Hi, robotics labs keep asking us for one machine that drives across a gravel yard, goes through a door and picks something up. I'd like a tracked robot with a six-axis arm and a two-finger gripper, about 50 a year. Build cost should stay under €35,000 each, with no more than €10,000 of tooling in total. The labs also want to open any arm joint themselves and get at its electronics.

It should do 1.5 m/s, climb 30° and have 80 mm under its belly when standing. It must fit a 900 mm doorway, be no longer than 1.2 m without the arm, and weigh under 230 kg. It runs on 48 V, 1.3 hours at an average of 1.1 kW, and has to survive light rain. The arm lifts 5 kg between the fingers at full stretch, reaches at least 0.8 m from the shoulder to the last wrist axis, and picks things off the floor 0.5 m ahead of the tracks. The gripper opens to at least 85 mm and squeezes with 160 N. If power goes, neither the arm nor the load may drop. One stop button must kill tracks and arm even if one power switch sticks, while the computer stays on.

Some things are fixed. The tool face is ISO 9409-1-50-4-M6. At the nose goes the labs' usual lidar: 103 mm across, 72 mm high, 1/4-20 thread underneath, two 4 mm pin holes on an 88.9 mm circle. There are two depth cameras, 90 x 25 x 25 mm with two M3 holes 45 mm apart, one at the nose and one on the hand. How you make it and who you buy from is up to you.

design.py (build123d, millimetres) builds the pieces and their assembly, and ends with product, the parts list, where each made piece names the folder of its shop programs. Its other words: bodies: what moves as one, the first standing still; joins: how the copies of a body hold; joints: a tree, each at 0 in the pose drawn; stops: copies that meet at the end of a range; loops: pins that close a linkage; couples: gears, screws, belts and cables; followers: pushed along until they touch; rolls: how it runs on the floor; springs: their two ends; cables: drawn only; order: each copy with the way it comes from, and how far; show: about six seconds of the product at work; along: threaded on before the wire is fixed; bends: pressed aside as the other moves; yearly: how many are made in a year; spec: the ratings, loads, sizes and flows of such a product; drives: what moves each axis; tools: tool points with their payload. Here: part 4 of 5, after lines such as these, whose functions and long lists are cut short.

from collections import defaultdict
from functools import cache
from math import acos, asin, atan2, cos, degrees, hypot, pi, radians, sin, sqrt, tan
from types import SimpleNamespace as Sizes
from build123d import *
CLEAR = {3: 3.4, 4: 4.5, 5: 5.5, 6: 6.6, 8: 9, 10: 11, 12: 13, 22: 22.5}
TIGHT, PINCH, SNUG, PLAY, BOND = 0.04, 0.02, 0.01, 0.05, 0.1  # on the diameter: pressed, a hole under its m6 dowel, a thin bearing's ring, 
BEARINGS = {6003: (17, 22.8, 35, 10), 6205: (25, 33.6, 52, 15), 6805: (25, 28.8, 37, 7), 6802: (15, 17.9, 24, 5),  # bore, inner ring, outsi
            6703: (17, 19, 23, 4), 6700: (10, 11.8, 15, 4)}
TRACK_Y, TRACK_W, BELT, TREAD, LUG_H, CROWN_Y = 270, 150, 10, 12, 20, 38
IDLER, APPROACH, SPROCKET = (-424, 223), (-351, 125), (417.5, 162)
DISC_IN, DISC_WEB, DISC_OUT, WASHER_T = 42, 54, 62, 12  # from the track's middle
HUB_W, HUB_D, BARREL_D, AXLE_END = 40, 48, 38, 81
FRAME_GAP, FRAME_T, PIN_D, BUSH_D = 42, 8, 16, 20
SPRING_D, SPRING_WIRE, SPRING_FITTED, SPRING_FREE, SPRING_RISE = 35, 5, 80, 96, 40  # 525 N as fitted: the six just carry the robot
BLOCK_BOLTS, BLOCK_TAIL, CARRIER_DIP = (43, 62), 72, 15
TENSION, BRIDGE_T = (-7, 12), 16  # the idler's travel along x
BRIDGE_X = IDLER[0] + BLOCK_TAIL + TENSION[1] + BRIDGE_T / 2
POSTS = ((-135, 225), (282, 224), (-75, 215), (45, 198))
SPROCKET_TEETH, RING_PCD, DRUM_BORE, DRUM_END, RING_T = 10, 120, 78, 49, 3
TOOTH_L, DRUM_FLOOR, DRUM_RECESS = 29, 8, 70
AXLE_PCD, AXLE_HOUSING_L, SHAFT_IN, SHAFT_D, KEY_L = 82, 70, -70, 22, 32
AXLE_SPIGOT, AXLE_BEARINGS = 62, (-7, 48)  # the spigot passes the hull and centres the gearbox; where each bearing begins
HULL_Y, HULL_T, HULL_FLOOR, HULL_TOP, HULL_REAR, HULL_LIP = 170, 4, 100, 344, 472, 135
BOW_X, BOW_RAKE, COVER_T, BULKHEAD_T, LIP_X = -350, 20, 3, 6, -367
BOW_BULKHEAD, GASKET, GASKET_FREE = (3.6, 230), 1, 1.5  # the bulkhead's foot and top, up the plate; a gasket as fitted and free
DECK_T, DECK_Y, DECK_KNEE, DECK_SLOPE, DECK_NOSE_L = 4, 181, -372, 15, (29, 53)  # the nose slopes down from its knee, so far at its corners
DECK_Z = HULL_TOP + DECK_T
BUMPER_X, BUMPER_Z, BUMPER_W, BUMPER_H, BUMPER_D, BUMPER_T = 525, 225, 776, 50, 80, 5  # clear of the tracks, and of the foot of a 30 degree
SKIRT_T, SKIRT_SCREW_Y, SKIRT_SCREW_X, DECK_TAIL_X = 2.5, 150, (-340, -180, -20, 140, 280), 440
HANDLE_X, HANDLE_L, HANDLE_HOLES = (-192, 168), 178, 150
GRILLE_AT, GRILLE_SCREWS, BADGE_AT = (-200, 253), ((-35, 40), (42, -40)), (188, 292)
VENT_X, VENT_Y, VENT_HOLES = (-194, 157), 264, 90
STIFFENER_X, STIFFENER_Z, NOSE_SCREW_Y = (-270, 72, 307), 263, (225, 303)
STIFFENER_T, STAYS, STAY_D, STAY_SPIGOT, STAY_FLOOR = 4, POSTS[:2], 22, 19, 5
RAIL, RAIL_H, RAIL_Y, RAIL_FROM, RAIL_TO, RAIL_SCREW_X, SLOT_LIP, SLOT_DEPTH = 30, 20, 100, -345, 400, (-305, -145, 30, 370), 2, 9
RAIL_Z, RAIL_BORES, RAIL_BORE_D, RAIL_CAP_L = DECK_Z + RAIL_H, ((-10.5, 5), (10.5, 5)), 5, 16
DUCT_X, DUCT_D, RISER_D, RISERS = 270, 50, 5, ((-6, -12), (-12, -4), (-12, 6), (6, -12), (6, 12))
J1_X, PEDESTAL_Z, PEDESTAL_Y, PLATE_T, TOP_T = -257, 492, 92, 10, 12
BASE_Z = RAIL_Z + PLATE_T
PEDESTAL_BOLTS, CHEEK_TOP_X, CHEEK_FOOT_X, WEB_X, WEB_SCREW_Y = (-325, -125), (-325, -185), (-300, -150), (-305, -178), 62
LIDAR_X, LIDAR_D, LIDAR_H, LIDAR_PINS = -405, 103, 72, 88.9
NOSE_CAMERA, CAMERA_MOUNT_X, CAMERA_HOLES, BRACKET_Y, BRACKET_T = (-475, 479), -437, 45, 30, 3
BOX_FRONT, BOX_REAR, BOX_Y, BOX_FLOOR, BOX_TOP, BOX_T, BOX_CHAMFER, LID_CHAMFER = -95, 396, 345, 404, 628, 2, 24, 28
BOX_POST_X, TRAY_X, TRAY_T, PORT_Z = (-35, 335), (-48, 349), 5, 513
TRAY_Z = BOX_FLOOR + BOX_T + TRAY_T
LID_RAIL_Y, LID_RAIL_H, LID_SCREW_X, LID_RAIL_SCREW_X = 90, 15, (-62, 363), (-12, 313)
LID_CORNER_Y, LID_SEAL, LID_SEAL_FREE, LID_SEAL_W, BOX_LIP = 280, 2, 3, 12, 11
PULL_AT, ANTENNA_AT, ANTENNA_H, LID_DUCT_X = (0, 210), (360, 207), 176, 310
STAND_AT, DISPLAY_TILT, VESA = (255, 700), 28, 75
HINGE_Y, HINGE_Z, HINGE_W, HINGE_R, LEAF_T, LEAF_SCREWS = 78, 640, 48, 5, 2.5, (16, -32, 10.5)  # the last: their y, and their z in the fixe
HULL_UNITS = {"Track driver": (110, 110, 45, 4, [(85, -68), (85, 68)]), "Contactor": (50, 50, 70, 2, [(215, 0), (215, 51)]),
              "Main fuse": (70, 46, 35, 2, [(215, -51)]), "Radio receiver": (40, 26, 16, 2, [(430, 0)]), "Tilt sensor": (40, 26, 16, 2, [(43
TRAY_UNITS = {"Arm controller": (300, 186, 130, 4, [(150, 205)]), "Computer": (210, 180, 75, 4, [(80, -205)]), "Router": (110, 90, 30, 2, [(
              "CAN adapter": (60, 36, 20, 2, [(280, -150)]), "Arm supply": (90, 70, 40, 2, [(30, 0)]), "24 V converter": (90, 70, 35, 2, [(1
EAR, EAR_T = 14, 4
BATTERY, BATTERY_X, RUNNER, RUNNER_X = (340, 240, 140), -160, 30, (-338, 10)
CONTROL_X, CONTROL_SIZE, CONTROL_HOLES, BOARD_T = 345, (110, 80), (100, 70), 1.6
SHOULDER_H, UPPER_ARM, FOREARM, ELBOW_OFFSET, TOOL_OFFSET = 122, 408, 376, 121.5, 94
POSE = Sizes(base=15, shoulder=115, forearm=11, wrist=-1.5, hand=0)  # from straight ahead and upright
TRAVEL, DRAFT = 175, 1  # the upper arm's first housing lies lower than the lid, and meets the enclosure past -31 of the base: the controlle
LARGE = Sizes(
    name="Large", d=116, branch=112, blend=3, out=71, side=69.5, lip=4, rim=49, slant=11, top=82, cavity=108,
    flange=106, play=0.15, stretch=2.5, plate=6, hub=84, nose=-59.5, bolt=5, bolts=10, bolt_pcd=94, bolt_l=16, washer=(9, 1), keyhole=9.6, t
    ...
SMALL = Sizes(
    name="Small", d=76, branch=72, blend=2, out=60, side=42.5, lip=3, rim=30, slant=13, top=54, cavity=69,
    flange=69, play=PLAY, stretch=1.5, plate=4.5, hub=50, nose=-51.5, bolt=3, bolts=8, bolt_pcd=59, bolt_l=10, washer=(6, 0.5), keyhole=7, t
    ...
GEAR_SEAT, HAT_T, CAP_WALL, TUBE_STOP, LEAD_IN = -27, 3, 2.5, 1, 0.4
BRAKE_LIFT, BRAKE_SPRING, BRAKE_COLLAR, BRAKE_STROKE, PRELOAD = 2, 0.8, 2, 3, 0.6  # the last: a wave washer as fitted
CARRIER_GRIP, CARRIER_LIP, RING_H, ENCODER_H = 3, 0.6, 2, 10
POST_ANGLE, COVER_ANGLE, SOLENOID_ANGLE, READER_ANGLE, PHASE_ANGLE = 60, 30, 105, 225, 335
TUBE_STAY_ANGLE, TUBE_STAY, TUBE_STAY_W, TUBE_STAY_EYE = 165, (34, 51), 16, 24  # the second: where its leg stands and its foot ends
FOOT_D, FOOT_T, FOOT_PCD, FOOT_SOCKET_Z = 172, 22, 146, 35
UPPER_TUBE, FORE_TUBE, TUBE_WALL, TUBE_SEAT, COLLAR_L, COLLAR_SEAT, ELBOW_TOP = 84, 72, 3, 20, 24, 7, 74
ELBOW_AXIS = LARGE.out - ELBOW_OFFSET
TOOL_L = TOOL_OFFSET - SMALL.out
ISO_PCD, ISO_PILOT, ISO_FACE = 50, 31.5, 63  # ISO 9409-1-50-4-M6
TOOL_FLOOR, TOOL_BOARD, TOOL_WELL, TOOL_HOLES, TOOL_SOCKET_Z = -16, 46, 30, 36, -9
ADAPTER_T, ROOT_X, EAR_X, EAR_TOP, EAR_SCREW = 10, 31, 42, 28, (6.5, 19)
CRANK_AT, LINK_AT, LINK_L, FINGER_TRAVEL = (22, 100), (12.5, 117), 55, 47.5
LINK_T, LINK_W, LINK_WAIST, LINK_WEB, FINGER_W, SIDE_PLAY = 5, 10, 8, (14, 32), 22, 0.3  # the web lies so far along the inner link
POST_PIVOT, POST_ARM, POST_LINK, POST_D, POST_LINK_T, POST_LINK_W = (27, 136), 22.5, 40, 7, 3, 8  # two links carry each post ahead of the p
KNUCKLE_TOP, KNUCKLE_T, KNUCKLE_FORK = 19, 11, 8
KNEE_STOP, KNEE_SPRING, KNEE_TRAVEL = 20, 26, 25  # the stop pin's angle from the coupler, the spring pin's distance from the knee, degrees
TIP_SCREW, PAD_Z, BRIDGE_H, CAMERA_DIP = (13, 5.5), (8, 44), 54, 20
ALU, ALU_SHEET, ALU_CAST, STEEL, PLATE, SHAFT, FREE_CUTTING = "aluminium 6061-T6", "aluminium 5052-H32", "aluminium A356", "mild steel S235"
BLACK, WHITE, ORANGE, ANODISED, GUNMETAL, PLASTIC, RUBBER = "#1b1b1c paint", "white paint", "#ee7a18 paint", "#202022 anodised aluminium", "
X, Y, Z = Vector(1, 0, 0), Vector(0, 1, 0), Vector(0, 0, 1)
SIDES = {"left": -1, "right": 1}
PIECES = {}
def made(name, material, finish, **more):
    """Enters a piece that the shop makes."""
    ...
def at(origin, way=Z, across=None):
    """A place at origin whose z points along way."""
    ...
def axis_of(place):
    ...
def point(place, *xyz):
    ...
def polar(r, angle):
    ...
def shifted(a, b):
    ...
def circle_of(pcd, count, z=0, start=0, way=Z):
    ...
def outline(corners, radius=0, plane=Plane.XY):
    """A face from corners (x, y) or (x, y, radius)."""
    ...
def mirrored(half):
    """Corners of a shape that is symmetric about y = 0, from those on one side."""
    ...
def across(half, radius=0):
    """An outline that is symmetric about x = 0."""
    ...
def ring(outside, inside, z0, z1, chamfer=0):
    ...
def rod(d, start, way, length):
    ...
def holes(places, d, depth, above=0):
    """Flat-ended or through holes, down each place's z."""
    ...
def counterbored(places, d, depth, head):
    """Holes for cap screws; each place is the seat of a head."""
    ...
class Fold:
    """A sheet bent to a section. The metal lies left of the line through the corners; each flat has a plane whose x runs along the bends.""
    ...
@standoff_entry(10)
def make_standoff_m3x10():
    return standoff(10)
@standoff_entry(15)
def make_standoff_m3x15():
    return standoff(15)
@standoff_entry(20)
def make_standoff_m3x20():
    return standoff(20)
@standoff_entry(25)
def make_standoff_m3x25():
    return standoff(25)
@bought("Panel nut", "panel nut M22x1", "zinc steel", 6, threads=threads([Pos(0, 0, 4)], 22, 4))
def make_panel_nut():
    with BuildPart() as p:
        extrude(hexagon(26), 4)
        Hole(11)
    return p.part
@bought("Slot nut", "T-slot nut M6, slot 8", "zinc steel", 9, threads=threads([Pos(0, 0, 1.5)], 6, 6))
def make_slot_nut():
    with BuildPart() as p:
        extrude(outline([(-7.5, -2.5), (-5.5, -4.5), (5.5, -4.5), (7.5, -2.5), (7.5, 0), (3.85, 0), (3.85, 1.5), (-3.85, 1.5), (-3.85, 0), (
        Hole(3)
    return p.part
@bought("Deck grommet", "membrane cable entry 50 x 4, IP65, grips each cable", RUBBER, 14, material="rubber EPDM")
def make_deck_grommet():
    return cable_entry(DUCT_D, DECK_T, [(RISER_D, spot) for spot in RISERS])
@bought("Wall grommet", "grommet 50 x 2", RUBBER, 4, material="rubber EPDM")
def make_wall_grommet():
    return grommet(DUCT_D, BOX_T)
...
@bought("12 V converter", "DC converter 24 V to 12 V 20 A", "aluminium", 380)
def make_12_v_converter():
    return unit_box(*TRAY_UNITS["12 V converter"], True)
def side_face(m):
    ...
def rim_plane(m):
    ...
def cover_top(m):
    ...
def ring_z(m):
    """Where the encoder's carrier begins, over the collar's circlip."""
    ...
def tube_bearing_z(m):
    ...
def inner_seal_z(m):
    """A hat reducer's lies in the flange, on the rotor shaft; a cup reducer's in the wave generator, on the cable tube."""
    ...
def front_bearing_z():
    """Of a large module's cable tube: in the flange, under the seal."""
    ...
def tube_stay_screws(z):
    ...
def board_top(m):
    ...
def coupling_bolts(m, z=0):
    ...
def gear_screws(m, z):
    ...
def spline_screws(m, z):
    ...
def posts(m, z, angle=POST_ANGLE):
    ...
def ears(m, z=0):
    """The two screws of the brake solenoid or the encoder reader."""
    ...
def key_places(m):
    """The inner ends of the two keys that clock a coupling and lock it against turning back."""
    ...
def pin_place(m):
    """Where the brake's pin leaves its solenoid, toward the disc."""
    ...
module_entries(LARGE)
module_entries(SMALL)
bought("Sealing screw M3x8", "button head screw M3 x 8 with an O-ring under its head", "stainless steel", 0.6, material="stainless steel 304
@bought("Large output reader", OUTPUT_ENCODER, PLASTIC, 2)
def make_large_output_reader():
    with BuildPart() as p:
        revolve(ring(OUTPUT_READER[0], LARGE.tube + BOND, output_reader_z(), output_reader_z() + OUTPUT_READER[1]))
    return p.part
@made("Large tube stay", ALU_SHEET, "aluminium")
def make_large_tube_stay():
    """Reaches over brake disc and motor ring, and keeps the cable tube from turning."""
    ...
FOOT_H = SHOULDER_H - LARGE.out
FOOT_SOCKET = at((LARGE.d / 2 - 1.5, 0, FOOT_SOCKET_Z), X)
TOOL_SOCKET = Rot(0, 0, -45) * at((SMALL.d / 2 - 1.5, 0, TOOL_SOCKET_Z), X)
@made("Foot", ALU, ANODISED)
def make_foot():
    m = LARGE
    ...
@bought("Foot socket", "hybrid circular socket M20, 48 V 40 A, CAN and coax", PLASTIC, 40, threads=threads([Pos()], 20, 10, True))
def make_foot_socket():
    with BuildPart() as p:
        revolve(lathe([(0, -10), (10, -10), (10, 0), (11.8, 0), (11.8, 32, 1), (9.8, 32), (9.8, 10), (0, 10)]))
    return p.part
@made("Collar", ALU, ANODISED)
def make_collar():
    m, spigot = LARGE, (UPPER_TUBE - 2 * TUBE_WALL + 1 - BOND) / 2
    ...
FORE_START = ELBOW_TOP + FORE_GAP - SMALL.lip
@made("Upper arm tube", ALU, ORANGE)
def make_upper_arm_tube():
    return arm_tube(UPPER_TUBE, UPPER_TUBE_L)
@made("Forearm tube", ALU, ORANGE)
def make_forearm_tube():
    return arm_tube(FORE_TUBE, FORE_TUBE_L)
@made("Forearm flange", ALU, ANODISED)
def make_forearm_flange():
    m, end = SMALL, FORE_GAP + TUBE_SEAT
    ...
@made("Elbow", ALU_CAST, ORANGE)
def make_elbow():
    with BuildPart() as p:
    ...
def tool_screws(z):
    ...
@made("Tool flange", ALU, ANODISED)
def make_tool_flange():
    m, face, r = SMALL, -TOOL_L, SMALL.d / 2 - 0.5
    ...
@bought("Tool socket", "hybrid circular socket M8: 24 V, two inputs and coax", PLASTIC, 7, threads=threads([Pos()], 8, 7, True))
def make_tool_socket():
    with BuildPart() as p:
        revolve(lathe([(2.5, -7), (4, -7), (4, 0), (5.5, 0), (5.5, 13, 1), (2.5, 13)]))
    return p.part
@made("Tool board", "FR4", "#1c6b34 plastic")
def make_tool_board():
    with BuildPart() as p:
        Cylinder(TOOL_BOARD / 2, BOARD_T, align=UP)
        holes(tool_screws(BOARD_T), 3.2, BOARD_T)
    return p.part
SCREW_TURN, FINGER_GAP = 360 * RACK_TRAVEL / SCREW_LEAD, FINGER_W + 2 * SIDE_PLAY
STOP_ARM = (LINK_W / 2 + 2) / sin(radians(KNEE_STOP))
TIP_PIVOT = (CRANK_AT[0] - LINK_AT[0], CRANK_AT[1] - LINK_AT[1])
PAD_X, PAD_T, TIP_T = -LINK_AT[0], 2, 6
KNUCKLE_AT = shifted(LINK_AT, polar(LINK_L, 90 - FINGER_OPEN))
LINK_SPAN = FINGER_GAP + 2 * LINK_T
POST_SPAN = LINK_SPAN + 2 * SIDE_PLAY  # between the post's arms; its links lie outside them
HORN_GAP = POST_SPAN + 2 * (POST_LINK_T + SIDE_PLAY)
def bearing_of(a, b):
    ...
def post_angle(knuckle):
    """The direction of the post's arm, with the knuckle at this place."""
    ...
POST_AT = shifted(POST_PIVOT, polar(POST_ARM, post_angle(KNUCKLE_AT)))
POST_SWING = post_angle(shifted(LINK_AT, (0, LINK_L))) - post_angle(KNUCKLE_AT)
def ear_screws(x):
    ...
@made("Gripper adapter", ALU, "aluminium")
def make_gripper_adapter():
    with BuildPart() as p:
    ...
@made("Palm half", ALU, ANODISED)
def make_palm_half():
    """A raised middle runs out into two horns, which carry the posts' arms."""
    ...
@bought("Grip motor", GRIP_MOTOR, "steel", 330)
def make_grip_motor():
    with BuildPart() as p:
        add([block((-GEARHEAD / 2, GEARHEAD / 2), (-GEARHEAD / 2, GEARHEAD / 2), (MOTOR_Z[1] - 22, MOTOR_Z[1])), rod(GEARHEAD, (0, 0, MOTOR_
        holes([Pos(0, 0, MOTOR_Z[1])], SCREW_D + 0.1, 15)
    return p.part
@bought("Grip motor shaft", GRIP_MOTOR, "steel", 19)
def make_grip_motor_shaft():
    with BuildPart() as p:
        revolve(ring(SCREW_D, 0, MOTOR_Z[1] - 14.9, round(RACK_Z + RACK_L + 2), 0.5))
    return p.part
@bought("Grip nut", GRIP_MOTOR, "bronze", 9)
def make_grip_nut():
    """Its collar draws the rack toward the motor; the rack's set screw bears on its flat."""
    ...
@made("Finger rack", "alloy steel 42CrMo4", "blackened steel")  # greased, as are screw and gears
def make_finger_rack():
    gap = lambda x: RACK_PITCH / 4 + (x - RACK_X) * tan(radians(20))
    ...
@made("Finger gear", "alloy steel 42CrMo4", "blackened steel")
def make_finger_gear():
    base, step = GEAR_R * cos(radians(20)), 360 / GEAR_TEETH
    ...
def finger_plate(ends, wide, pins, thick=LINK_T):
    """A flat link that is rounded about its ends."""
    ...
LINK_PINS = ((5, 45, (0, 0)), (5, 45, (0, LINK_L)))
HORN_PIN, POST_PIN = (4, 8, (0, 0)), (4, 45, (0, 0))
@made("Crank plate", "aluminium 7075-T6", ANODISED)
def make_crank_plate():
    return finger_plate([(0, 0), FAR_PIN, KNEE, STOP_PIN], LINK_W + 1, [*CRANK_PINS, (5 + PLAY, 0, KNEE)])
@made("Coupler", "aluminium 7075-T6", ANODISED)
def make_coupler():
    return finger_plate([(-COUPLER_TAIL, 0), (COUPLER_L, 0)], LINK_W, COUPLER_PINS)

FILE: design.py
@made("Inner link", "aluminium 7075-T6", ANODISED)
def make_inner_link():
    """Forked at both ends: over the gear, and round the knuckle."""
    end, waist = LINK_W / 2, LINK_WAIST / 2
    with BuildPart() as p:
        extrude(across([(end, -end, end - 0.1), (end, 5, 8), (waist, 11, 8), (waist, LINK_L - 11, 8), (end, LINK_L - 5, 8), (end, LINK_L + end, end - 0.1)]), LINK_SPAN / 2, both=True)
        for root, tip in zip(LINK_WEB, (-LINK_W, LINK_L + LINK_W)):
            extrude(outline(mirrored([(root, FINGER_GAP / 2, 4.5), (tip, FINGER_GAP / 2)]), plane=Plane.YZ), LINK_W, both=True, mode=Mode.SUBTRACT)
        for d, _, spot in LINK_PINS:
            holes([Pos(*spot, LINK_SPAN / 2)], d - PINCH, LINK_SPAN)
    return p.part


@made("Post arm", "aluminium 7075-T6", ANODISED)
def make_post_arm():
    return finger_plate([(0, 0), (POST_ARM, 0)], POST_LINK_W, [HORN_PIN, (4 + PLAY, 0, (POST_ARM, 0))], POST_LINK_T)


@made("Post link", "aluminium 7075-T6", ANODISED)
def make_post_link():
    return finger_plate([(0, 0), (POST_LINK, 0)], POST_LINK_W, [POST_PIN, (5 + PLAY, 0, (POST_LINK, 0))], POST_LINK_T)


@made("Finger post", ALU, "aluminium")
def make_finger_post():
    """It keeps its two arms apart, and bears round work that is taken deep."""
    half = (POST_SPAN - SIDE_PLAY) / 2
    with BuildPart() as p:
        revolve(ring(POST_D, 4.1, -half, half, 0.3))
    return p.part


COIL_R, COIL_WIRE, COIL_L, COIL_TURNS = 3.4, 1, 8, 6


def spring_leg(pin, angle, side):
    """A leg of the knee's spring, from the coil to past a pin that it presses on."""
    lean = angle - side * degrees(asin((COIL_R - COIL_WIRE / 2 - 2) / pin))
    root = Vector(*polar(COIL_R, lean + 90 * side), -side * (COIL_L - COIL_WIRE - 0.1) / 2)
    return root, root + Vector(*polar(pin + 2.5, lean))


SPRING_LEGS = spring_leg(STOP_ARM, KNEE_STOP, 1), spring_leg(KNEE_SPRING, 0, -1)


@made("Knee spring", "stainless spring steel 301", "stainless steel")
def make_knee_spring():
    with BuildPart() as p:
        revolve(ring(2 * COIL_R + COIL_WIRE + 0.1, 2 * COIL_R - COIL_WIRE - 0.1, -COIL_L / 2, COIL_L / 2))
        add([rod(COIL_WIRE, root, (tip - root).normalized(), (tip - root).length) for root, tip in SPRING_LEGS])
    return p.part


TIP_BACK = PAD_X + PAD_T + TIP_T


def tip_screws(x):
    return [at((x, TIP_SCREW[0], s * TIP_SCREW[1]), X) for s in (1, -1)]


@made("Finger knuckle", "aluminium 7075-T6", "aluminium")
def make_finger_knuckle():
    (x, z), back = TIP_PIVOT, TIP_BACK + KNUCKLE_T
    with BuildPart() as p:
        extrude(outline([(TIP_BACK, KNUCKLE_TOP, 0), (TIP_BACK, -2.5, 4), (x - 3.5, z - 6, 4.5), (x + 7.5, z - 3, 4.5), (back, 3, 8), (back, KNUCKLE_TOP, 1)]), FINGER_W / 2, both=True)
        extrude(outline(mirrored([(z + 10, KNUCKLE_FORK / 2, 3.5), (z - 10, KNUCKLE_FORK / 2)]), plane=Plane.YZ), 20, both=True, mode=Mode.SUBTRACT)
        holes([Pos(*s, FINGER_W / 2) for s in ((0, 0), TIP_PIVOT)], 5 + PLAY, FINGER_W)
        counterbored(tip_screws(TIP_BACK + TIP_T), 3, TIP_T, KNUCKLE_T - TIP_T)
    return p.part


def tip_outline(x):
    return outline(mirrored([(PAD_Z[0], FINGER_W / 2, 1), (PAD_Z[1], FINGER_W / 2, 5)]), plane=Plane((x, 0, 0), Y, X))


@made("Fingertip", ALU, ANODISED)
def make_fingertip():
    with BuildPart() as p:
        extrude(tip_outline(TIP_BACK), -TIP_T)
        holes(tip_screws(TIP_BACK), 3, TIP_T)
    return p.part


@made("Finger pad", "rubber NBR", RUBBER)
def make_finger_pad():
    with BuildPart() as p:
        extrude(tip_outline(PAD_X), PAD_T)
    return p.part


CAMERA_TAB = Fold([(BRIDGE_H, 20), (BRIDGE_H, EAR_TOP + 5), shifted((BRIDGE_H, EAR_TOP + 5), polar(30, CAMERA_DIP))], 2, 2)
CAMERA_SEAT = CAMERA_TAB.planes[1].location * Pos(0, 17, 2)


@made("Camera bridge", ALU_SHEET, "aluminium")
def make_camera_bridge():
    x = EAR_X + 2
    with BuildPart() as p:
        add(Fold([(x, -12), (x, BRIDGE_H), (-x, BRIDGE_H), (-x, -12)], 2, 2, Plane.XY).whole(ADAPTER_T, EAR_TOP))
        add(CAMERA_TAB.whole(-28, 28))
        holes(ear_screws(x), CLEAR[4], 2)
        holes([CAMERA_SEAT * Pos(0, 0, -2) * h for h in CAMERA_SCREWS], CLEAR[3], 2)
    return p.part


# ---------------------------------------------------------------- assembly: each copy's place, body, joins and step
PLACES, BODIES, JOINS, GROUPS = defaultdict(list), defaultdict(list, hull=[]), [], []
JOINTS, STOPS, COUPLES, FOLLOWERS, SPRINGS, DRIVES, LOOPS, ROLLS, BENDS, CABLES = ([] for _ in range(10))
FASTENERS = {"Cap screw": "ISO4762", "Button screw": "ISO7380", "Hex bolt": "ISO4017", "Set screw": "ISO4026", "Nut": "ISO4032", "Thin nut": "ISO4035",
             "Lock nut": "ISO7040", "Clinch nut": "CLINCH", "Washer": "ISO7089", "Insert": "INSERT"}
THIN_BEARINGS = {number: {"bought": "sealed ball bearing {}, {}x{}x{}".format(number, BEARINGS[number][0], *BEARINGS[number][2:]), "finish": "steel", "material": "bearing steel 100Cr6", "grams": grams}
                 for number, grams in ((6703, 2), (6700, 1))}


def enter(piece, body, place):
    PLACES[piece].append(place)
    BODIES[body].append(f"{piece}-{len(PLACES[piece])}")
    return BODIES[body][-1]


def join(a, b, how):
    JOINS.extend([x, y, how] for x in ([a] if isinstance(a, str) else a) for y in ([b] if isinstance(b, str) else b))


def hinge(name, on, moves, place, **more):
    JOINTS.append({"name": name, "type": "hinge", "on": on, "moves": moves, "at": list(place.position), "axis": list(axis_of(place)), **more})

class Bench:
    """A list of steps; with a name, a group that is built aside."""

    def __init__(self, name=None):
        self.name, self.steps = name, []

    def step(self, copies, way, travel, **how):
        self.steps.append({"put": copies, **(how if "path" in how or "in_place" in how else {"from": list(way), "travel": travel, **how})})

    def put(self, piece, body, places, way=1, travel=200, **how):
        """Copies of a piece. They come from way: a direction, or 1 or -1 along each place's own z."""
        many = isinstance(places, list)
        batches = defaultdict(list)
        for place in places if many else [places]:
            direction = way if isinstance(way, Vector) else axis_of(place) * way
            batches[tuple(round(v, 6) for v in direction)].append(enter(piece, body, place))
        for direction, copies in batches.items():
            self.step(copies, direction, travel, **how)
        return BODIES[body][-len(places):] if many else BODIES[body][-1]

    def unit(self, parts, way, travel=200, **how):
        """The parts (piece, body, place) of one bought unit."""
        copies = [enter(*part) for part in parts]
        self.step(copies, way, travel, **how)
        return copies

    def fasten(self, kind, size, body, places, travel=None, finish="blackened steel", **how):
        thread = "M" + "x".join(map(str, size))
        PIECES.setdefault(f"{kind} {thread}", {"bought": f"{FASTENERS[kind]} {thread}", "finish": finish})
        return self.put(f"{kind} {thread}", body, places, travel=travel or size[-1] + 20, **how)

    def caps(self, d, length, body, places, **how):
        return self.fasten("Cap screw", (d, length), body, places, **how)

    def buttons(self, d, length, body, places, **how):
        return self.fasten("Button screw", (d, length), body, places, finish="stainless steel", **how)

    def inserts(self, d, length, piece, places):
        """Heat-set inserts, pressed into a printed piece at these places."""
        join(self.fasten("Insert", (d, length), "hull", places, finish="brass"), piece, "press")

    def clinch(self, d, sheet, places, **how):
        """Self-clinching nuts, pressed into the sheet's face at these places."""
        join(self.fasten("Clinch nut", (d,), "hull", places, finish="zinc steel", **how), sheet, "press")

    def tapping(self, length, body, places):
        PIECES.setdefault(f"Tapping screw 2.9x{length}", {"bought": f"TAPPING 2.9x{length}"})
        return self.put(f"Tapping screw 2.9x{length}", body, places, travel=30)

    def dowels(self, d, length, body, places, way=1):
        PIECES.setdefault(f"Dowel {d}x{length}", {"bought": f"ISO2338 {d}x{length}"})
        return self.put(f"Dowel {d}x{length}", body, places, way, 70)

    def bearing(self, number, turning, standing, place, shaft, seat, way=1):
        for ring_name in ("inner", "outer"):
            PIECES.setdefault(f"Bearing {number} {ring_name} ring", THIN_BEARINGS.get(number, {"bought": f"BEARING {number}"}))
        inner, outer = self.unit([(f"Bearing {number} inner ring", turning, place), (f"Bearing {number} outer ring", standing, place)], axis_of(place) * way, 130)
        join(inner, shaft or [], "press")
        join(outer, seat or [], "press")
        return inner, outer

    def fit(self, group, way, travel=300, **how):
        GROUPS.append({"group": group.name, "steps": group.steps})
        self.step([f"@{group.name}"], way, travel, **how)


def flat_at(spot, y, turn=0):
    """A flat piece in the plane at y, turned about its z."""
    return Pos(spot[0], y, spot[1]) * Plane.XZ.location * Rot(0, 0, turn)


def wheel(bench, name, holder, carrier, centre, y, disc):
    """A live axle in two bearings. Gives what its discs need: the body, the outer and the inner end, and the piece."""
    ends = [at((centre[0], y, centre[1]), Y * s, X) for s in (y / abs(y), -y / abs(y))]
    axle = bench.put("Wheel axle", name, ends[0])
    for end in ends:
        bench.bearing(6003, name, carrier, end * Pos(0, 0, HUB_W / 2 - BEARINGS[6003][3]), axle, holder)
    hinge(name, carrier, name, at(ends[0].position, -Y))
    return name, ends, disc


def discs(bench, wheels, k):
    """The outer (0) or inner (1) disc of each wheel, with its washer and nut."""
    fitted = []
    for name, ends, disc in wheels:
        fitted.append([name, bench.put(disc, name, ends[k])])
        bench.put("Axle washer", name, ends[k] * Pos(0, 0, DISC_WEB))
        bench.fasten("Lock nut", (12,), name, ends[k] * Pos(0, 0, DISC_WEB + WASHER_T), finish="stainless steel")
    return fitted


def sprocket_ring(bench, body, face):
    bench.put("Sprocket ring", body, face)
    bench.caps(6, 12, body, [face * h for h in circle_of(RING_PCD, SPROCKET_TEETH, RING_T)])


def track_frame(side, s):
    """Two plates with swing arms, springs and wheels between them."""
    frame, y, out = Bench(f"{side} track frame"), s * TRACK_Y, Y * s
    plate = FRAME_GAP / 2 + FRAME_T
    spot = lambda p, w=0, way=1: at((p[0], y + s * w, p[1]), out * way)
    frame.put("Inner frame plate", "hull", flat_at((0, 0), y - s * (plate - FRAME_T / 2)), out)
    frame.fasten("Hex bolt", (8, 70), "hull", [spot(p, -plate, -1) for p in frame_studs()])  # threaded to the head
    frame.put("Frame pin", "hull", [spot(p) for p in POSTS], out)
    wheels = []
    for k, (arm, stop_at) in enumerate(zip(swing_arms(), stop_pins()), 1):
        body = f"{side} road wheel {k} arm"
        group = Bench(body)
        lever = group.put(arm.piece, body, flat_at(arm.pivot, y, arm.turn), out)
        join(group.put("Pivot bush", body, spot(arm.pivot)), lever, "press")
        pad, top = (Vector(p[0], y, p[1]) for p in (on_arm(arm, arm.pad), on_arm(arm, arm.pad, SPRING_FITTED)))
        up = (top - pad).normalized()
        buffer = group.put("Rubber buffer", body, at(pad, up))
        hinge(body, "hull", body, at((arm.pivot[0], y, arm.pivot[1]), -Y), range=[0, arm.swing])
        wheels += [wheel(group, f"{side} {name}", lever, body, on_arm(arm, hub), y, "Road disc" if "road" in name else "Roller disc") for name, hub in arm.wheels.items()]
        spring = group.put("Coil spring", "hull", at(pad, up))
        bumper = group.put("Bump stop", "hull", at(top, -up), -1)
        join(bumper, group.put("Spring seat", "hull", at(top, -up, Y.cross(up)), -1), "glue")
        BENDS.append([bumper, buffer])
        SPRINGS.append({"copy": spring, "from": [body, list(pad)], "to": ["hull", list(top)]})
        _, stop = frame.put("Frame pin", "hull", [spot(arm.pivot), spot(stop_at)], out)
        frame.fit(group, out, 150)
        STOPS.extend({"joint": body, "at": angle, "between": [lever, stop]} for angle in (0, arm.swing))
    for name, (centre, turn), disc in zip(("idler", "front carrier", "rear carrier"), wheel_blocks(), ("Idler disc", "Roller disc", "Roller disc")):
        group = Bench(f"{side} {name} block")
        wheels.append(wheel(group, f"{side} {name}", group.put("Wheel block", "hull", flat_at(centre, y, turn), out), "hull", centre, y, disc))
        frame.fit(group, out, 150)
    group = Bench(f"{side} tensioner")
    group.put("Tension bridge", "hull", flat_at((BRIDGE_X, IDLER[1]), y), out)
    group.fasten("Thin nut", (10,), "hull", at((BRIDGE_X + BRIDGE_T / 2, y, IDLER[1]), X))
    group.fasten("Hex bolt", (10, 40), "hull", at((IDLER[0] + BLOCK_TAIL + 40, y, IDLER[1]), X))
    frame.fit(group, out, 150)
    frame.put("Outer frame plate", "hull", flat_at((0, 0), y + s * (plate - FRAME_T / 2)), out)
    frame.fasten("Lock nut", (8,), "hull", [spot(p, plate) for p in frame_studs()])
    # So far the arms hang low, their springs slack and their stop pins loose; each is now levered up until the pin's screw passes.
    frame.caps(8, 60, "hull", [spot(p, plate) for p in stop_pins()])
    clamps = [shifted(IDLER, (x, 0)) for x in BLOCK_BOLTS]
    frame.caps(8, 70, "hull", [spot(p, plate) for p in clamps])
    frame.fasten("Lock nut", (8,), "hull", [spot(p, -plate, -1) for p in clamps])
    frame.put("Frame post", "hull", [spot(p, -plate, -1) for p in POSTS])
    frame.caps(8, 75, "hull", [spot(p, plate) for p in POSTS if p not in STAYS])
    return frame, wheels

def track_drive(line, side, s):
    """Gear motor inside the hull; axle housing, shaft and sprocket outside. Gives the sprocket's drum, its outer face and the track."""
    body, wall = f"{side} sprocket", at((SPROCKET[0], s * HULL_Y, SPROCKET[1]), Y * s, X)
    inside, middle = wall * Pos(0, 0, -HULL_T), wall * Pos(0, 0, TRACK_Y - HULL_Y)
    spin = Rot(0, 0, -s * (track_path()[0][2] + 180 / SPROCKET_TEETH))
    motor = line.unit([("Track motor", "hull", inside), ("Track motor sleeve", body, inside * spin)], Z, path=[[-40, 0, 0], [0, -45 * s, 0], [0, 0, 300]])
    axle = Bench(f"{side} axle")
    shaft = axle.put("Drive shaft", body, wall * spin)
    rings = [axle.bearing(6205, body, "hull", wall * Pos(0, 0, z), shaft, None, way)[1] for z, way in zip(AXLE_BEARINGS, (-1, 1))]
    case = axle.put("Axle housing", "hull", wall)
    join([rings[1], axle.put("Axle seal", "hull", wall * Pos(0, 0, AXLE_HOUSING_L - 7))], case, "press")
    join(axle.put("Shaft key", body, [wall * spin * Pos(d / 2 - 3.5, 0, z) for d, z in KEYS], Plane(wall * spin).x_dir, 60), shaft, "press")
    axle.put("Axle ring seal", "hull", wall, -1)
    line.fit(axle, Y * s)
    line.put("Sealing washer", "hull", [wall * h for h in circle_of(AXLE_PCD, 4, 10, 45)], travel=120)
    line.caps(8, 25, "hull", [wall * h for h in circle_of(AXLE_PCD, 4, 11, 45)], travel=120)
    drum = Bench(f"{side} sprocket drum")
    hub = drum.put("Sprocket drum", body, middle * spin)
    sprocket_ring(drum, body, middle * spin * Rot(180, 0, 0) * Pos(0, 0, DRUM_END))
    line.fit(drum, Y * s)
    # The track is endless and runs round. The loose drum is laid in it, and both go on together from the side, with the idler drawn back and the outer discs off.
    track = line.put("Track", "hull", flat_at((0, 0), s * TRACK_Y), in_place="opened")
    line.put("End washer", body, middle * Pos(0, 0, DRUM_FLOOR))
    line.put("Lock washer", body, middle * Pos(0, 0, DRUM_FLOOR + 5))
    line.caps(10, 25, body, middle * Pos(0, 0, DRUM_FLOOR + 7.5), travel=120)
    hinge(body, "hull", body, at(middle.position, -Y))
    DRIVES.append({"joint": body, "by": motor, "rated": 47, "peak": 95, "speed": 1125, "brake": True})  # 1.5 m/s; a 30 degree slope takes 46 N m
    return hub, middle * spin * Pos(0, 0, DRUM_END), track


def boxes(bench, units, z):
    for name, unit in units.items():
        bench.put(name, "hull", [Pos(x, y, z) for x, y in unit[4]], travel=300)
        bench.caps(4, 8, "hull", ear_holes(*unit, z + EAR_T), travel=260)


def slot_nuts(bench, places, way=X):
    """T-nuts under screws that pass the slot's mouth at these places."""
    for place in sorted(places, key=lambda p: p.position.dot(way)):
        bench.put("Slot nut", "hull", place * Pos(0, 0, -SLOT_LIP), way, 800)


def skirt_bracket(line, side, s):
    group, feet = Bench(f"{side} skirt bracket"), [at((x, s * (TRACK_Y + FRAME_GAP / 2 + FRAME_T), z), Y * s) for x, z in STAYS]
    rail = group.put("Skirt stiffener", "hull", flat_at((0, STIFFENER_Z), s * (SKIRT_Y - SKIRT_T - STIFFENER_T / 2)), Y * s)
    join(group.put("Skirt stay", "hull", feet, -1), rail, "weld")
    line.fit(group, Y * s)
    line.caps(8, 80, "hull", [foot * Pos(0, 0, STAY_FLOOR) for foot in feet], travel=170)


def skirt(side, s):
    group, name = Bench(f"{side} skirt"), side.capitalize()
    sheet = group.put(f"{name} skirt", "hull", Pos())
    inward = Pos(0, 0, -SKIRT_T) * Rot(180, 0, 0)
    nose = Bench(f"{side} nose")
    nose.inserts(3, 4, nose.put(f"{name} nose", "hull", Pos()), nose_screws(FENDER_Z - SKIRT_T, s))
    group.fit(nose, -X, 120)
    group.buttons(3, 6, "hull", nose_screws(FENDER_Z, s))
    group.put(f"{name} grille", "hull", on_side(*GRILLE_AT, s))
    group.tapping(9.5, "hull", [on_side(*shifted(GRILLE_AT, d), s) * inward for d in GRILLE_SCREWS])
    for k, x in enumerate(VENT_X, 1):
        vent, screws = Bench(f"{side} vent {k}"), [Pos(x + d * VENT_HOLES / 2, s * VENT_Y, FENDER_Z) for d in (1, -1)]
        cover = vent.put("Fender vent", "hull", Pos(x, s * VENT_Y, FENDER_Z))
        vent.inserts(3, 4, cover, [p * Rot(180, 0, 0) for p in screws])
        group.fit(vent, Z)
        group.buttons(3, 6, "hull", [p * inward for p in screws])
    group.put("Handle", "hull", [on_chamfer(x, s) for x in HANDLE_X])
    group.caps(6, 10, "hull", [on_chamfer(x + d * HANDLE_HOLES / 2, s) * inward for x in HANDLE_X for d in (1, -1)])
    join(group.put("Badge plate", "hull", on_side(*BADGE_AT, s)), sheet, "glue")
    join(group.put(f"{name} edging", "hull", Pos(), in_place="opened"), sheet, "glue")  # pushed on along the edge
    return group


def hatch(line, cover, gasket, frame, opening, way, slide=None):
    screws = opening[1]
    join(line.put(gasket, "hull", Pos(), way), frame, "glue")
    join(line.fasten("Washer", (5,), "hull", [p * Pos(0, 0, -COVER_T - GASKET) for p in screws], finish="stainless steel"), frame, "glue")
    line.fit(cover, slide or way)
    line.buttons(5, 10, "hull", screws)


def stern_bumper(line):
    group, bar = Bench("stern bumper"), Pos(BUMPER_X + RUNNER / 2, 0, BUMPER_Z)
    tube = group.put("Bumper tube", "hull", bar)
    join(group.put("Bumper plate", "hull", [flat_at((0, 0), s * (HULL_Y + BUMPER_T / 2)) for s in (1, -1)], -X), tube, "weld")
    group.put("Stern bumper", "hull", bar * Pos(RUNNER / 2), X)
    group.buttons(6, 45, "hull", [bar * p for p in bumper_bolts(-RUNNER / 2)])
    line.fit(group, X)
    line.buttons(5, 10, "hull", [p for s in (1, -1) for p in bumper_screws(s, BUMPER_T)])


def base(line):
    hull = Bench("hull weldment")
    tub = hull.put("Hull tub", "hull", Pos())
    for s in SIDES.values():
        hull.clinch(5, tub, [at((x, s * SKIRT_SCREW_Y, UNDER_LIP), -Z) for x in (*SKIRT_SCREW_X, DECK_TAIL_X)], path=[[0, 0, -8], [0, -s * 50, 0], [0, 0, 80]])
    join(hull.put("Battery runner", "hull", [Pos(0, s * RUNNER_Y, FLOOR_Z + RUNNER / 2) for s in (1, -1)], travel=300), tub, "weld")
    frames = [hull.put(piece, "hull", Pos(), way) for piece, way in (("Front bulkhead", -X), ("Rear bulkhead", X), ("Bow strip", -X))]
    join(frames, tub, "weld")  # MIG from inside, tight all round, corners filled; the hatches' faces are dressed flush
    line.fit(hull, Z)
    for side, s in SIDES.items():
        frame, wheels = track_frame(side, s)
        discs(frame, wheels, 1)
        line.fit(frame, Y * s)
        line.caps(8, 20, "hull", [at((x, s * (HULL_Y - HULL_T), z), Y * -s) for x, z in POSTS], path=[[0, -70 * s, 0], [0, 0, 260]])
        drum, face, track = track_drive(line, side, s)
        sprocket_ring(line, f"{side} sprocket", face)
        outer = discs(line, wheels, 0)
        skirt_bracket(line, side, s)
        COUPLES.extend({"follows": name, "drive": f"{side} sprocket", "between": [drum, disc], "belt": track} for name, disc in outer)
        ROLLS.extend(rolling for rolling in outer if rolling[0] == f"{side} road wheel 3")
    boxes(line, HULL_UNITS, FLOOR_Z)
    line.put("Standoff M3x15", "hull", control_holes(CONTROL_X, FLOOR_Z), travel=260)
    line.put("Vehicle board", "hull", Pos(CONTROL_X, 0, FLOOR_Z + 15), travel=260)
    line.buttons(3, 6, "hull", control_holes(CONTROL_X, FLOOR_Z + 15 + BOARD_T), travel=260)
    panel = Bench("rear panel")
    panel.put("Rear panel", "hull", Pos(), X)
    for piece, place in zip(("Charging socket", "Main switch", "Stop button", "Voltage display", "Panel socket"), panel_places()):
        panel.put(piece, "hull", place)
    panel.put("Bumper socket", "hull", BUMPER_PORT)
    panel.put("Panel nut", "hull", [p * Pos(0, 0, -COVER_T) * Rot(180, 0, 0) for p in [*panel_places(), BUMPER_PORT]])
    panel.put("Receiver aerial", "hull", AERIAL)
    panel.fasten("Nut", (8,), "hull", AERIAL * Pos(0, 0, -COVER_T) * Rot(180, 0, 0))
    hatch(line, panel, "Rear gasket", frames[1], STERN_HATCH, X)
    deck = Bench("deck")
    for start in (Pos(RAIL_FROM, s * RAIL_Y, DECK_Z) for s in (1, -1)):
        join(deck.put("Deck rail", "hull", start), deck.put("Rail cap", "hull", start, -X, 40), "glue")
    under = [at((x, s * RAIL_Y, DECK_Z), -Z, X) for x in RAIL_SCREW_X for s in (1, -1)]
    slot_nuts(deck, [p * Pos(0, 0, -PLATE_T) for p in pedestal_bolts()] + box_posts(RAIL_Z))
    deck.put("Deck", "hull", Pos(), -1)  # non-setting sealant lies under it and on each screw that passes the hull; not drawn
    deck.caps(6, 12, "hull", [p * Pos(0, 0, DECK_T) for p in under])
    deck.put("Deck grommet", "hull", Pos(DUCT_X, 0, HULL_TOP), in_place="opened")
    line.fit(deck, Z)
    line.buttons(5, 12, "hull", deck_screws([DECK_TAIL_X], DECK_Z))
    line.put("Battery", "hull", Pos(BATTERY_X, 0, BATTERY_Z), -X, 500)
    line.buttons(6, 45, "hull", [Pos(BATTERY_X, 0, HULL_FLOOR) * h for h in battery_screws(-Z)])
    bow = Bench("bow plate")
    bow.clinch(5, bow.put("Front plate", "hull", Pos()), [p * Rot(180, 0, 0) for p in deck_nose_screws(-COVER_T)])
    hatch(line, bow, "Front gasket", frames[0], BOW_HATCH, BOW.z_dir, SLOPE.x_dir)  # its flange slides in under the deck's nose
    line.buttons(5, 10, "hull", deck_nose_screws(DECK_T))
    for side, s in SIDES.items():
        line.fit(skirt(side, s), Y * s, 350)
        line.buttons(4, 8, "hull", [on_side(x, STIFFENER_Z, s) for x in STIFFENER_X])
    line.buttons(5, 16, "hull", deck_screws(SKIRT_SCREW_X, DECK_Z + SKIRT_T), travel=80)
    stern_bumper(line)


def camera(bench, body, seat):
    bench.unit([("Camera", body, seat), ("Camera glass", body, seat)], axis_of(seat))
    bench.buttons(3, 6, body, [seat * Pos(0, 0, -2) * h for h in CAMERA_SCREWS])


def pedestal(line):
    group = Bench("pedestal")
    plate = group.put("Pedestal base", "hull", Pos())
    join(group.dowels(4, 12, "hull", LIDAR_PIN * Pos(0, 0, -8)), plate, "press")
    group.unit([(f"Lidar {part}", "hull", Pos(LIDAR_X, 0, BASE_Z)) for part in ("base", "window", "top")], Z)
    group.put("Lidar screw", "hull", at((LIDAR_X, 0, RAIL_Z), -Z))
    group.put("Pedestal cheek", "hull", [Pos(0, s * CHEEK_Y) for s in (1, -1)])
    group.put("Pedestal web", "hull", [Pos(x) for x in WEB_X])
    group.caps(5, 12, "hull", base_screws())
    hood = Bench("lidar hood")
    hood.inserts(4, 6, hood.put("Lidar hood", "hull", Pos()), hood_screws(BASE_Z) + bracket_screws())
    group.fit(hood, Z)
    group.caps(4, 10, "hull", hood_screws(RAIL_Z + 5.5))
    eye = Bench("nose camera")
    eye.put("Camera bracket", "hull", Pos())
    camera(eye, "hull", at((NOSE_CAMERA[0], 0, NOSE_CAMERA[1]), -X, Y))
    group.fit(eye, Z)
    group.buttons(4, 8, "hull", bracket_screws(BRACKET_T))
    top = group.put("Pedestal top", "hull", Pos())
    join(group.dowels(6, 16, "hull", [Pos(J1_X) * h for h in foot_pins(PEDESTAL_Z - 10)]), top, "press")
    group.caps(5, 16, "hull", pedestal_screws(CHEEK_TOP_X, PEDESTAL_Z - 5.5, Z))
    line.fit(group, Z)
    line.caps(6, 18, "hull", pedestal_bolts(), travel=150)


def enclosure(line):
    shell = Bench("enclosure")
    tub = shell.put("Enclosure tub", "hull", Pos())
    for piece, x, way in zip(("Front wall", "Rear wall"), LID_SCREW_X, (-X, X)):
        end = Bench(piece.lower())
        wall = end.put(piece, "hull", Pos())
        end.clinch(4, wall, [p * Rot(180, 0, 0) for p in lid_screws(FLANGE_Z - BOX_T, [x])] + hinge_nuts() * (way == X))
        join(end.put("Lid spacer", "hull", lid_screws(FLANGE_Z, [x])), wall, "glue")
        shell.fit(end, way)
        join(wall, tub, "weld")  # TIG, ground flush
    shell.put("Wall grommet", "hull", Pos(DUCT_X, 0, BOX_FLOOR), in_place="opened")
    shell.put("Port grommet", "hull", at((BOX_FRONT, 0, PORT_Z), X, Y), in_place="opened")
    line.put("Enclosure post", "hull", box_posts(RAIL_Z))
    line.fit(shell, Z)
    line.put("Tray", "hull", Pos(), travel=260)
    line.caps(6, 50, "hull", box_posts(TRAY_Z), travel=260)
    boxes(line, TRAY_UNITS, TRAY_Z)
    lid = Bench("lid")
    sheet = lid.put("Lid", "hull", Pos())
    pulls, antennas = ([Pos(x, s * y, BOX_TOP) for s in (1, -1)] for x, y in (PULL_AT, ANTENNA_AT))
    below = Pos(0, 0, -BOX_T) * Rot(180, 0, 0)
    lid.put("Lid pull", "hull", pulls)
    lid.put("Panel nut", "hull", [p * below for p in pulls])
    lid.put("Antenna", "hull", antennas)
    lid.fasten("Nut", (8,), "hull", [p * below for p in antennas])
    lid.put("Lid grommet", "hull", Pos(LID_DUCT_X, 0, BOX_TOP - BOX_T))
    lid.clinch(4, sheet, [p * below for p in rail_screws(BOX_TOP)])
    join(lid.put("Lid seal", "hull", Pos(), -1), sheet, "glue")
    lid.put("Lid rail", "hull", [Pos(0, s * LID_RAIL_Y, BOX_TOP) for s in (1, -1)])
    slot_nuts(lid, rail_screws(BOX_TOP + LID_RAIL_H, STAND_AT[:1]), -X)
    lid.caps(4, 12, "hull", rail_screws(BOX_TOP + LID_RAIL_H - SLOT_DEPTH))
    line.fit(lid, Z)
    line.caps(4, 16, "hull", rail_screws(BOX_TOP + LID_RAIL_H - SLOT_DEPTH, LID_SCREW_X))
    line.buttons(4, 10, "hull", lid_screws(BOX_TOP, ys=[LID_CORNER_Y]))
    leaves = [line.unit([("Hinge leaf", "hull", place), ("Hinge wing", "keyboard", place)], X) for place in HINGES]
    line.buttons(4, 8, "hull", leaf_screws(LEAF_T - HINGE_R, False, X))
    line.unit([(piece, "keyboard", Pos()) for piece in ("Keyboard", "Keyboard back")], X)
    line.buttons(4, 8, "keyboard", leaf_screws(HINGE_R - LEAF_T, True, -X))
    hinge("keyboard fold", "hull", "keyboard", at(HINGES[0].position, -Y), range=[0, 90], holds_by=leaves[0])
    head = Pos(STAND_AT[0], 0, STAND_AT[1]) * Rot(0, DISPLAY_TILT, 0)
    stand = line.unit([("Stand foot", "hull", Pos(STAND_AT[0], 0, BOX_TOP + LID_RAIL_H)), ("Stand head", "display", head)], Z)
    line.buttons(6, 12, "hull", rail_screws(BOX_TOP + LID_RAIL_H + 5, STAND_AT[:1]))
    line.put("Display", "display", head)
    line.buttons(4, 8, "display", [head * Pos(0, 0, -4) * h for h in VESA_SCREWS], travel=12)
    hinge("display tilt", "hull", "display", at(head.position, Y), range=[-25, 10], holds_by=stand)


def module(m, name, frame, output, case, driven):
    """One joint on the bench. frame places its housing, on the body case; output places its flange, on the body driven."""
    bench, spin, named = Bench(f"{name} module"), f"{name} rotor", lambda piece: f"{m.name} {piece}"
    top, up = cover_top(m), axis_of(frame)
    on = lambda places: [frame * p for p in places]
    shell = bench.put(named("housing"), case, frame)
    coils = bench.put(named("stator"), case, frame)
    join(coils, shell, "glue")
    spindle = Bench(f"{name} spindle")
    shaft = spindle.put(named("rotor shaft"), spin, frame)
    magnets = spindle.put(named("rotor"), spin, frame)
    join(magnets, shaft, "glue")
    spindle.bearing(m.bearing, spin, case, frame * Pos(0, 0, m.ledge - m.spigot), shaft, None)
    bench.bearing(m.bearing, spin, case, frame * Pos(0, 0, m.front - BEARINGS[m.bearing][3]), shaft, shell)
    bench.fit(spindle, up, 160)  # a sleeve through the seal's seat bears the front bearing's inner ring
    bench.put(named("wave washer"), case, frame)
    cover = bench.put(named("motor cover"), case, frame)
    join(bench.put(named("lead bush"), case, frame * Pos(*polar(m.phase[0], PHASE_ANGLE), top)), cover, "press")
    bench.caps(3, 10, case, on(posts(m, top, COVER_ANGLE)), travel=60)
    join(bench.put(named("seal"), case, frame * Pos(0, 0, GEAR_SEAT), -1), shell, "press")
    wave = bench.put(named("wave generator"), spin, frame, -1)
    join(wave, shaft, "press")
    bench.put(named("brake spacer"), spin, frame)
    clutch = [bench.put(named("brake disc"), f"{name} brake disc", frame * Pos(0, 0, top + BRAKE_LIFT)), bench.put(named("brake spring"), spin, frame)]
    join(bench.put(named("brake collar"), spin, frame), shaft, "press")
    bench.put(named("circlip"), spin, frame, in_place="opened")
    bearer, upright = (case, frame) if m.hat else (driven, output)  # the cable tube's body and place
    tail = Bench(f"{name} ring carrier")
    carrier = tail.put(named("ring carrier"), spin, frame)
    rear_race, _ = tail.bearing(m.tube_bearing, bearer, spin, frame * Pos(0, 0, tube_bearing_z(m)), None, carrier)  # the carrier lies flat on the anvil
    bench.fit(tail, up, 160)
    join(carrier, shaft, "press")
    hub, splines = Bench(f"{name} output"), ("flexspline", "circular spline")[::1 if m.hat else -1]
    flange = hub.put(named("flange"), driven, output)
    if m.hat:
        race, _ = hub.bearing(m.tube_bearing, case, driven, output * Pos(0, 0, front_bearing_z()), None, flange)
        join(hub.put(named("inner seal"), driven, output * Pos(0, 0, inner_seal_z(m))), flange, "press")
    tube = hub.put(named("cable tube"), bearer, upright)
    join(tube, race if m.hat else flange, "press")
    if m.hat:
        join(hub.put(named("output ring"), driven, output, -1, 30), flange, "glue")
        join(hub.put(named("output reader"), case, frame, -1, 30), tube, "glue")  # on a feeler, for the air gap
    else:
        join(bench.put(named("inner seal"), spin, frame * Pos(0, 0, inner_seal_z(m)), -1), wave, "press")
    fixed, _, _, turning = bench.unit([(named(splines[0]), case, frame), (named("outer race"), case, frame), (named("inner race"), driven, output), (named(splines[1]), driven, output)], -up)
    bench.caps(m.gear_screw, m.gear_l, case, on(gear_screws(m, m.gear_head)))
    bench.fit(hub, -up, 160)
    join(rear_race, tube, "press")  # a piloted sleeve from the cap's end backs the inner ring, and a flat ram drives flange and tube as one
    bench.caps(m.spline_screw, m.spline_l, driven, [output * p for p in spline_screws(m, m.spline_screw + 0.2 - m.out)])
    join(bench.put(named("motor ring"), spin, frame), carrier, "glue")
    if m.hat:
        stay = frame * Rot(0, 0, TUBE_STAY_ANGLE)
        join(bench.put(named("tube stay"), case, stay), tube, "press")
        bench.buttons(3, 6, case, [stay * h for h in tube_stay_screws(top + RING_H)], travel=60)
    else:
        join(bench.put(named("output ring"), driven, output), tube, "glue")
    bushes = bench.put(named("tube bush"), bearer, [upright * at((0, 0, -m.out), -Z), upright * Pos(0, 0, ring_z(m) + ENCODER_H)], travel=60)
    join(bushes, tube, "press")
    join(bushes[0], [] if m.hat else flange, "press")
    seats = [frame * Rot(0, 0, angle) * Pos(0, 0, top) for angle in (SOLENOID_ANGLE, READER_ANGLE)]
    pin = seats[0] * pin_place(m)
    brake = bench.unit([(named("solenoid"), case, seats[0]), (named("brake pin"), f"{name} brake", pin)], up)
    bench.put(named("reader"), case, seats[1])
    bench.buttons(3, 6, case, [seat * e for seat in seats for e in ears(m, 2)], travel=60)
    bench.put(f"Standoff M3x{m.post}", case, on(posts(m, top)))
    bench.put(named("driver board"), case, frame * Pos(0, 0, top + m.post))
    bench.put(f"Standoff M3x{m.cap_post}", case, on(posts(m, board_top(m))))
    join(bench.put(named("cap gasket"), case, frame * rim_plane(m).location, up), shell, "glue")
    return Sizes(bench=bench, m=m, name=name, frame=frame, case=case, driven=driven, shell=shell, flange=flange, motor=[coils, magnets], pin=pin, brake=brake, clutch=clutch[::-1], gear={case: [wave, fixed], driven: [wave, turning]})


def axis(joint, on, moves, now):
    """The joint's hinge, its rotor, its brake and its drive. now: its angle as drawn, from the controller's zero."""
    m, spin = joint.m, f"{joint.name} rotor"
    hinge(joint.name, on, moves, joint.frame, range=[-TRAVEL - now, TRAVEL - now])
    hinge(spin, joint.case, spin, joint.frame)
    hinge(f"{joint.name} brake slip", spin, f"{joint.name} brake disc", joint.frame, holds_by=joint.clutch)
    hinge(f"{joint.name} brake", joint.case, f"{joint.name} brake", joint.pin, type="slide", range=[0, BRAKE_STROKE], holds_by=joint.brake)  # the coil holds the pin back, its spring sets it
    COUPLES.append({"follows": spin, "drive": joint.name, "ratio": m.ratio if on == joint.case else -m.ratio, "between": joint.gear[moves], "unit": True})
    DRIVES.append({"joint": joint.name, "by": joint.motor, "rated": m.rated, "peak": m.peak, "speed": m.speed, "brake": True})


def close(line, joint):
    """The cap goes on when the arm's wires are drawn through and plugged."""
    m = joint.m
    line.put(f"{m.name} cap", joint.case, joint.frame, travel=60)
    line.put("Sealing screw M3x8", joint.case, [joint.frame * p for p in posts(m, board_top(m) + m.cap_post + 4)], travel=30)


def bolt_ring(bench, m, body, face):
    bench.put(f"Hex bolt M{m.bolt}x{m.bolt_l}", body, [face * h for h in coupling_bolts(m, m.plate)], travel=40)


def keys(bench, m, body, face, seat, piece=None):
    for place in key_places(m):
        join(bench.put(piece or f"{m.name} key", body, face * place, Plane(face * place).x_dir, 25), seat, "glue")


def couple(line, group, m, body, face, seat, flange, way, key=None):
    """Two keys are pushed in from the side; an open spanner tightens the bolts through the gap (5.5 or 4 wide) to 8 or 1.6 N m; the band is stretched over it."""
    line.fit(group, axis_of(face) * way, 60, turn={"at": list(face.position), "axis": list(axis_of(face)), "angle": -way * m.twist})
    keys(line, m, body, face, seat, key)
    join(line.put(f"{m.name} band", body, face, in_place="opened"), flange, "press")  # it grips by its own stretch


def arm(line):
    """Gives the six modules, and the places of foot, elbow and tool flange."""
    big, small = LARGE, SMALL
    foot, rise = Pos(J1_X, 0, PEDESTAL_Z), lambda m: Pos(0, 0, m.out)
    seat = foot * Pos(0, 0, FOOT_H)
    stand = line.put("Foot", "hull", foot)
    line.caps(8, 25, "hull", foot_bolts(PEDESTAL_Z + FOOT_T - 8.5), travel=80)
    line.put("Foot socket", "hull", foot * FOOT_SOCKET, travel=30)
    bolt_ring(line, big, "hull", seat)
    j1 = module(big, "base", seat * rise(big) * Rot(0, 0, 90 + POSE.base), seat * rise(big), "shoulder", "hull")
    face = j1.frame * side_face(big)
    bolt_ring(j1.bench, big, "shoulder", face)
    couple(line, j1.bench, big, "hull", seat, stand, j1.flange, 1, "Foot key")
    j2 = module(big, "shoulder", face * rise(big) * Rot(0, 0, 180 - POSE.shoulder), face * rise(big), "upper arm", "shoulder")
    couple(line, j2.bench, big, "shoulder", face, j1.shell, j2.flange, 1)
    frame = j2.frame * Pos(UPPER_ARM) * Rot(0, 0, 180)
    bend = POSE.shoulder - POSE.forearm
    elbow = frame * Pos(0, 0, -big.out) * Rot(0, 0, bend - 180)
    j3 = module(big, "elbow", frame, elbow * rise(big), "upper arm", "forearm")
    link, ends = Bench("upper arm link"), [j.frame * side_face(big) for j in (j2, j3)]
    tube = link.put("Upper arm tube", "upper arm", ends[0] * Pos(0, 0, COLLAR_L))
    join(link.put("Collar", "upper arm", ends, -1, 60), tube, "glue")  # in a jig that sets the link's length and twist
    for group, joint, end in zip((link, j3.bench), (j2, j3), ends):
        keys(joint.bench, big, "upper arm", end, joint.shell)
        line.fit(group, axis_of(ends[0]), 100)
        for head in (end * h for h in coupling_bolts(big, COLLAR_SEAT)):
            line.caps(big.bolt, big.bolt_l, "upper arm", head, path=[list(axis_of(end) * 45), list(head.position - point(end, 0, 0, COLLAR_SEAT))])
    frame = elbow * Pos(FOREARM, 0, ELBOW_AXIS) * Rot(0, 0, 180)
    link, along, face = Bench("forearm"), elbow * at((0, 0, ELBOW_AXIS), X), frame * side_face(small)
    knee = link.put("Elbow", "forearm", elbow)
    join(link.put("Small band", "forearm", along * Pos(0, 0, ELBOW_TOP - small.lip), in_place="opened"), knee, "press")  # stretched on
    tube = link.put("Forearm tube", "forearm", along * Pos(0, 0, FORE_START))
    end = link.put("Forearm flange", "forearm", face, -1)
    join([knee, end], tube, "glue")
    bolt_ring(link, big, "forearm", elbow)
    couple(line, link, big, "forearm", elbow, knee, j3.flange, -1)
    wrists, body = [], "forearm"
    for name, turn, driven in (("wrist 1", POSE.forearm - POSE.wrist + 180, "wrist 2 housing"), ("wrist 2", -90 - POSE.hand, "wrist 3 housing"), ("wrist 3", -90, "hand")):
        output = frame * Rot(0, 0, turn)
        wrists.append(module(small, name, frame, output, body, driven))
        bolt_ring(wrists[-1].bench, small, body, face)
        couple(line, wrists[-1].bench, small, body, face, wrists[-1].shell, end, -1)
        face, end, body = output * Pos(0, 0, -small.out), wrists[-1].flange, driven
        frame = face * side_face(small).inverse()
    tool = Bench("tool flange")
    plate = tool.put("Tool flange", "hand", face)
    tool.put("Tool socket", "hand", face * TOOL_SOCKET)
    tool.put("Tool board", "hand", face * Pos(0, 0, TOOL_FLOOR))
    tool.buttons(3, 6, "hand", [face * h for h in tool_screws(TOOL_FLOOR + BOARD_T)])
    join(tool.dowels(6, 12, "hand", face * at((0, -ISO_PCD / 2, 6 - TOOL_L), -Z)), plate, "press")
    bolt_ring(tool, small, "hand", face)
    couple(line, tool, small, "hand", face, plate, end, -1, "Tool key")
    for joint in (j1, j2, j3, *wrists):
        close(line, joint)
    axis(j1, "hull", "shoulder", POSE.base)
    axis(j2, "shoulder", "upper arm", -POSE.shoulder)
    for joint, now in zip([j3, *wrists], (bend, POSE.forearm - POSE.wrist, -POSE.hand, 0)):
        axis(joint, joint.case, joint.driven, now)
    return [j1, j2, j3, *wrists], foot, elbow, face


def post_linkage(finger, side, flat, link):
    """An arm from the palm's horn and a link from the knuckle meet at the post. It draws back as the finger closes; work that stops it stops the inner link."""
    arm, tie = f"{side} post arm", f"{side} post link"
    root, knee = flat * Pos(*POST_PIVOT) * Rot(0, 0, post_angle(KNUCKLE_AT)), flat * Pos(*POST_AT) * Rot(0, 0, bearing_of(POST_AT, KNUCKLE_AT))
    group = Bench(f"{side} post")
    pin = group.dowels(*POST_PIN[:2], tie, knee * Pos(0, 0, -POST_PIN[1] / 2))
    group.put("Finger post", tie, knee)
    for name, face in (("upper", root), ("lower", root * Rot(180, 0, 0))):
        half = Bench(f"{arm}, {name}")
        plate = half.put("Post arm", arm, face * Pos(0, 0, (POST_SPAN + POST_LINK_T) / 2))
        join(half.dowels(*HORN_PIN[:2], arm, face * Pos(0, 0, POST_SPAN / 2)), plate, "press")
        group.fit(half, axis_of(face), 30)
    finger.fit(group, Plane(flat).y_dir, 60)
    join([finger.put("Post link", tie, knee * Pos(0, 0, s * (HORN_GAP + POST_LINK_T) / 2), s) for s in (1, -1)], pin, "press")
    hinge(arm, "hand", arm, root, range=[0, POST_SWING])
    hinge(tie, arm, tie, knee, range=[-20, 20])
    LOOPS.append({"between": [tie, link], "at": list(point(flat, *KNUCKLE_AT, 0)), "axis": list(axis_of(flat))})
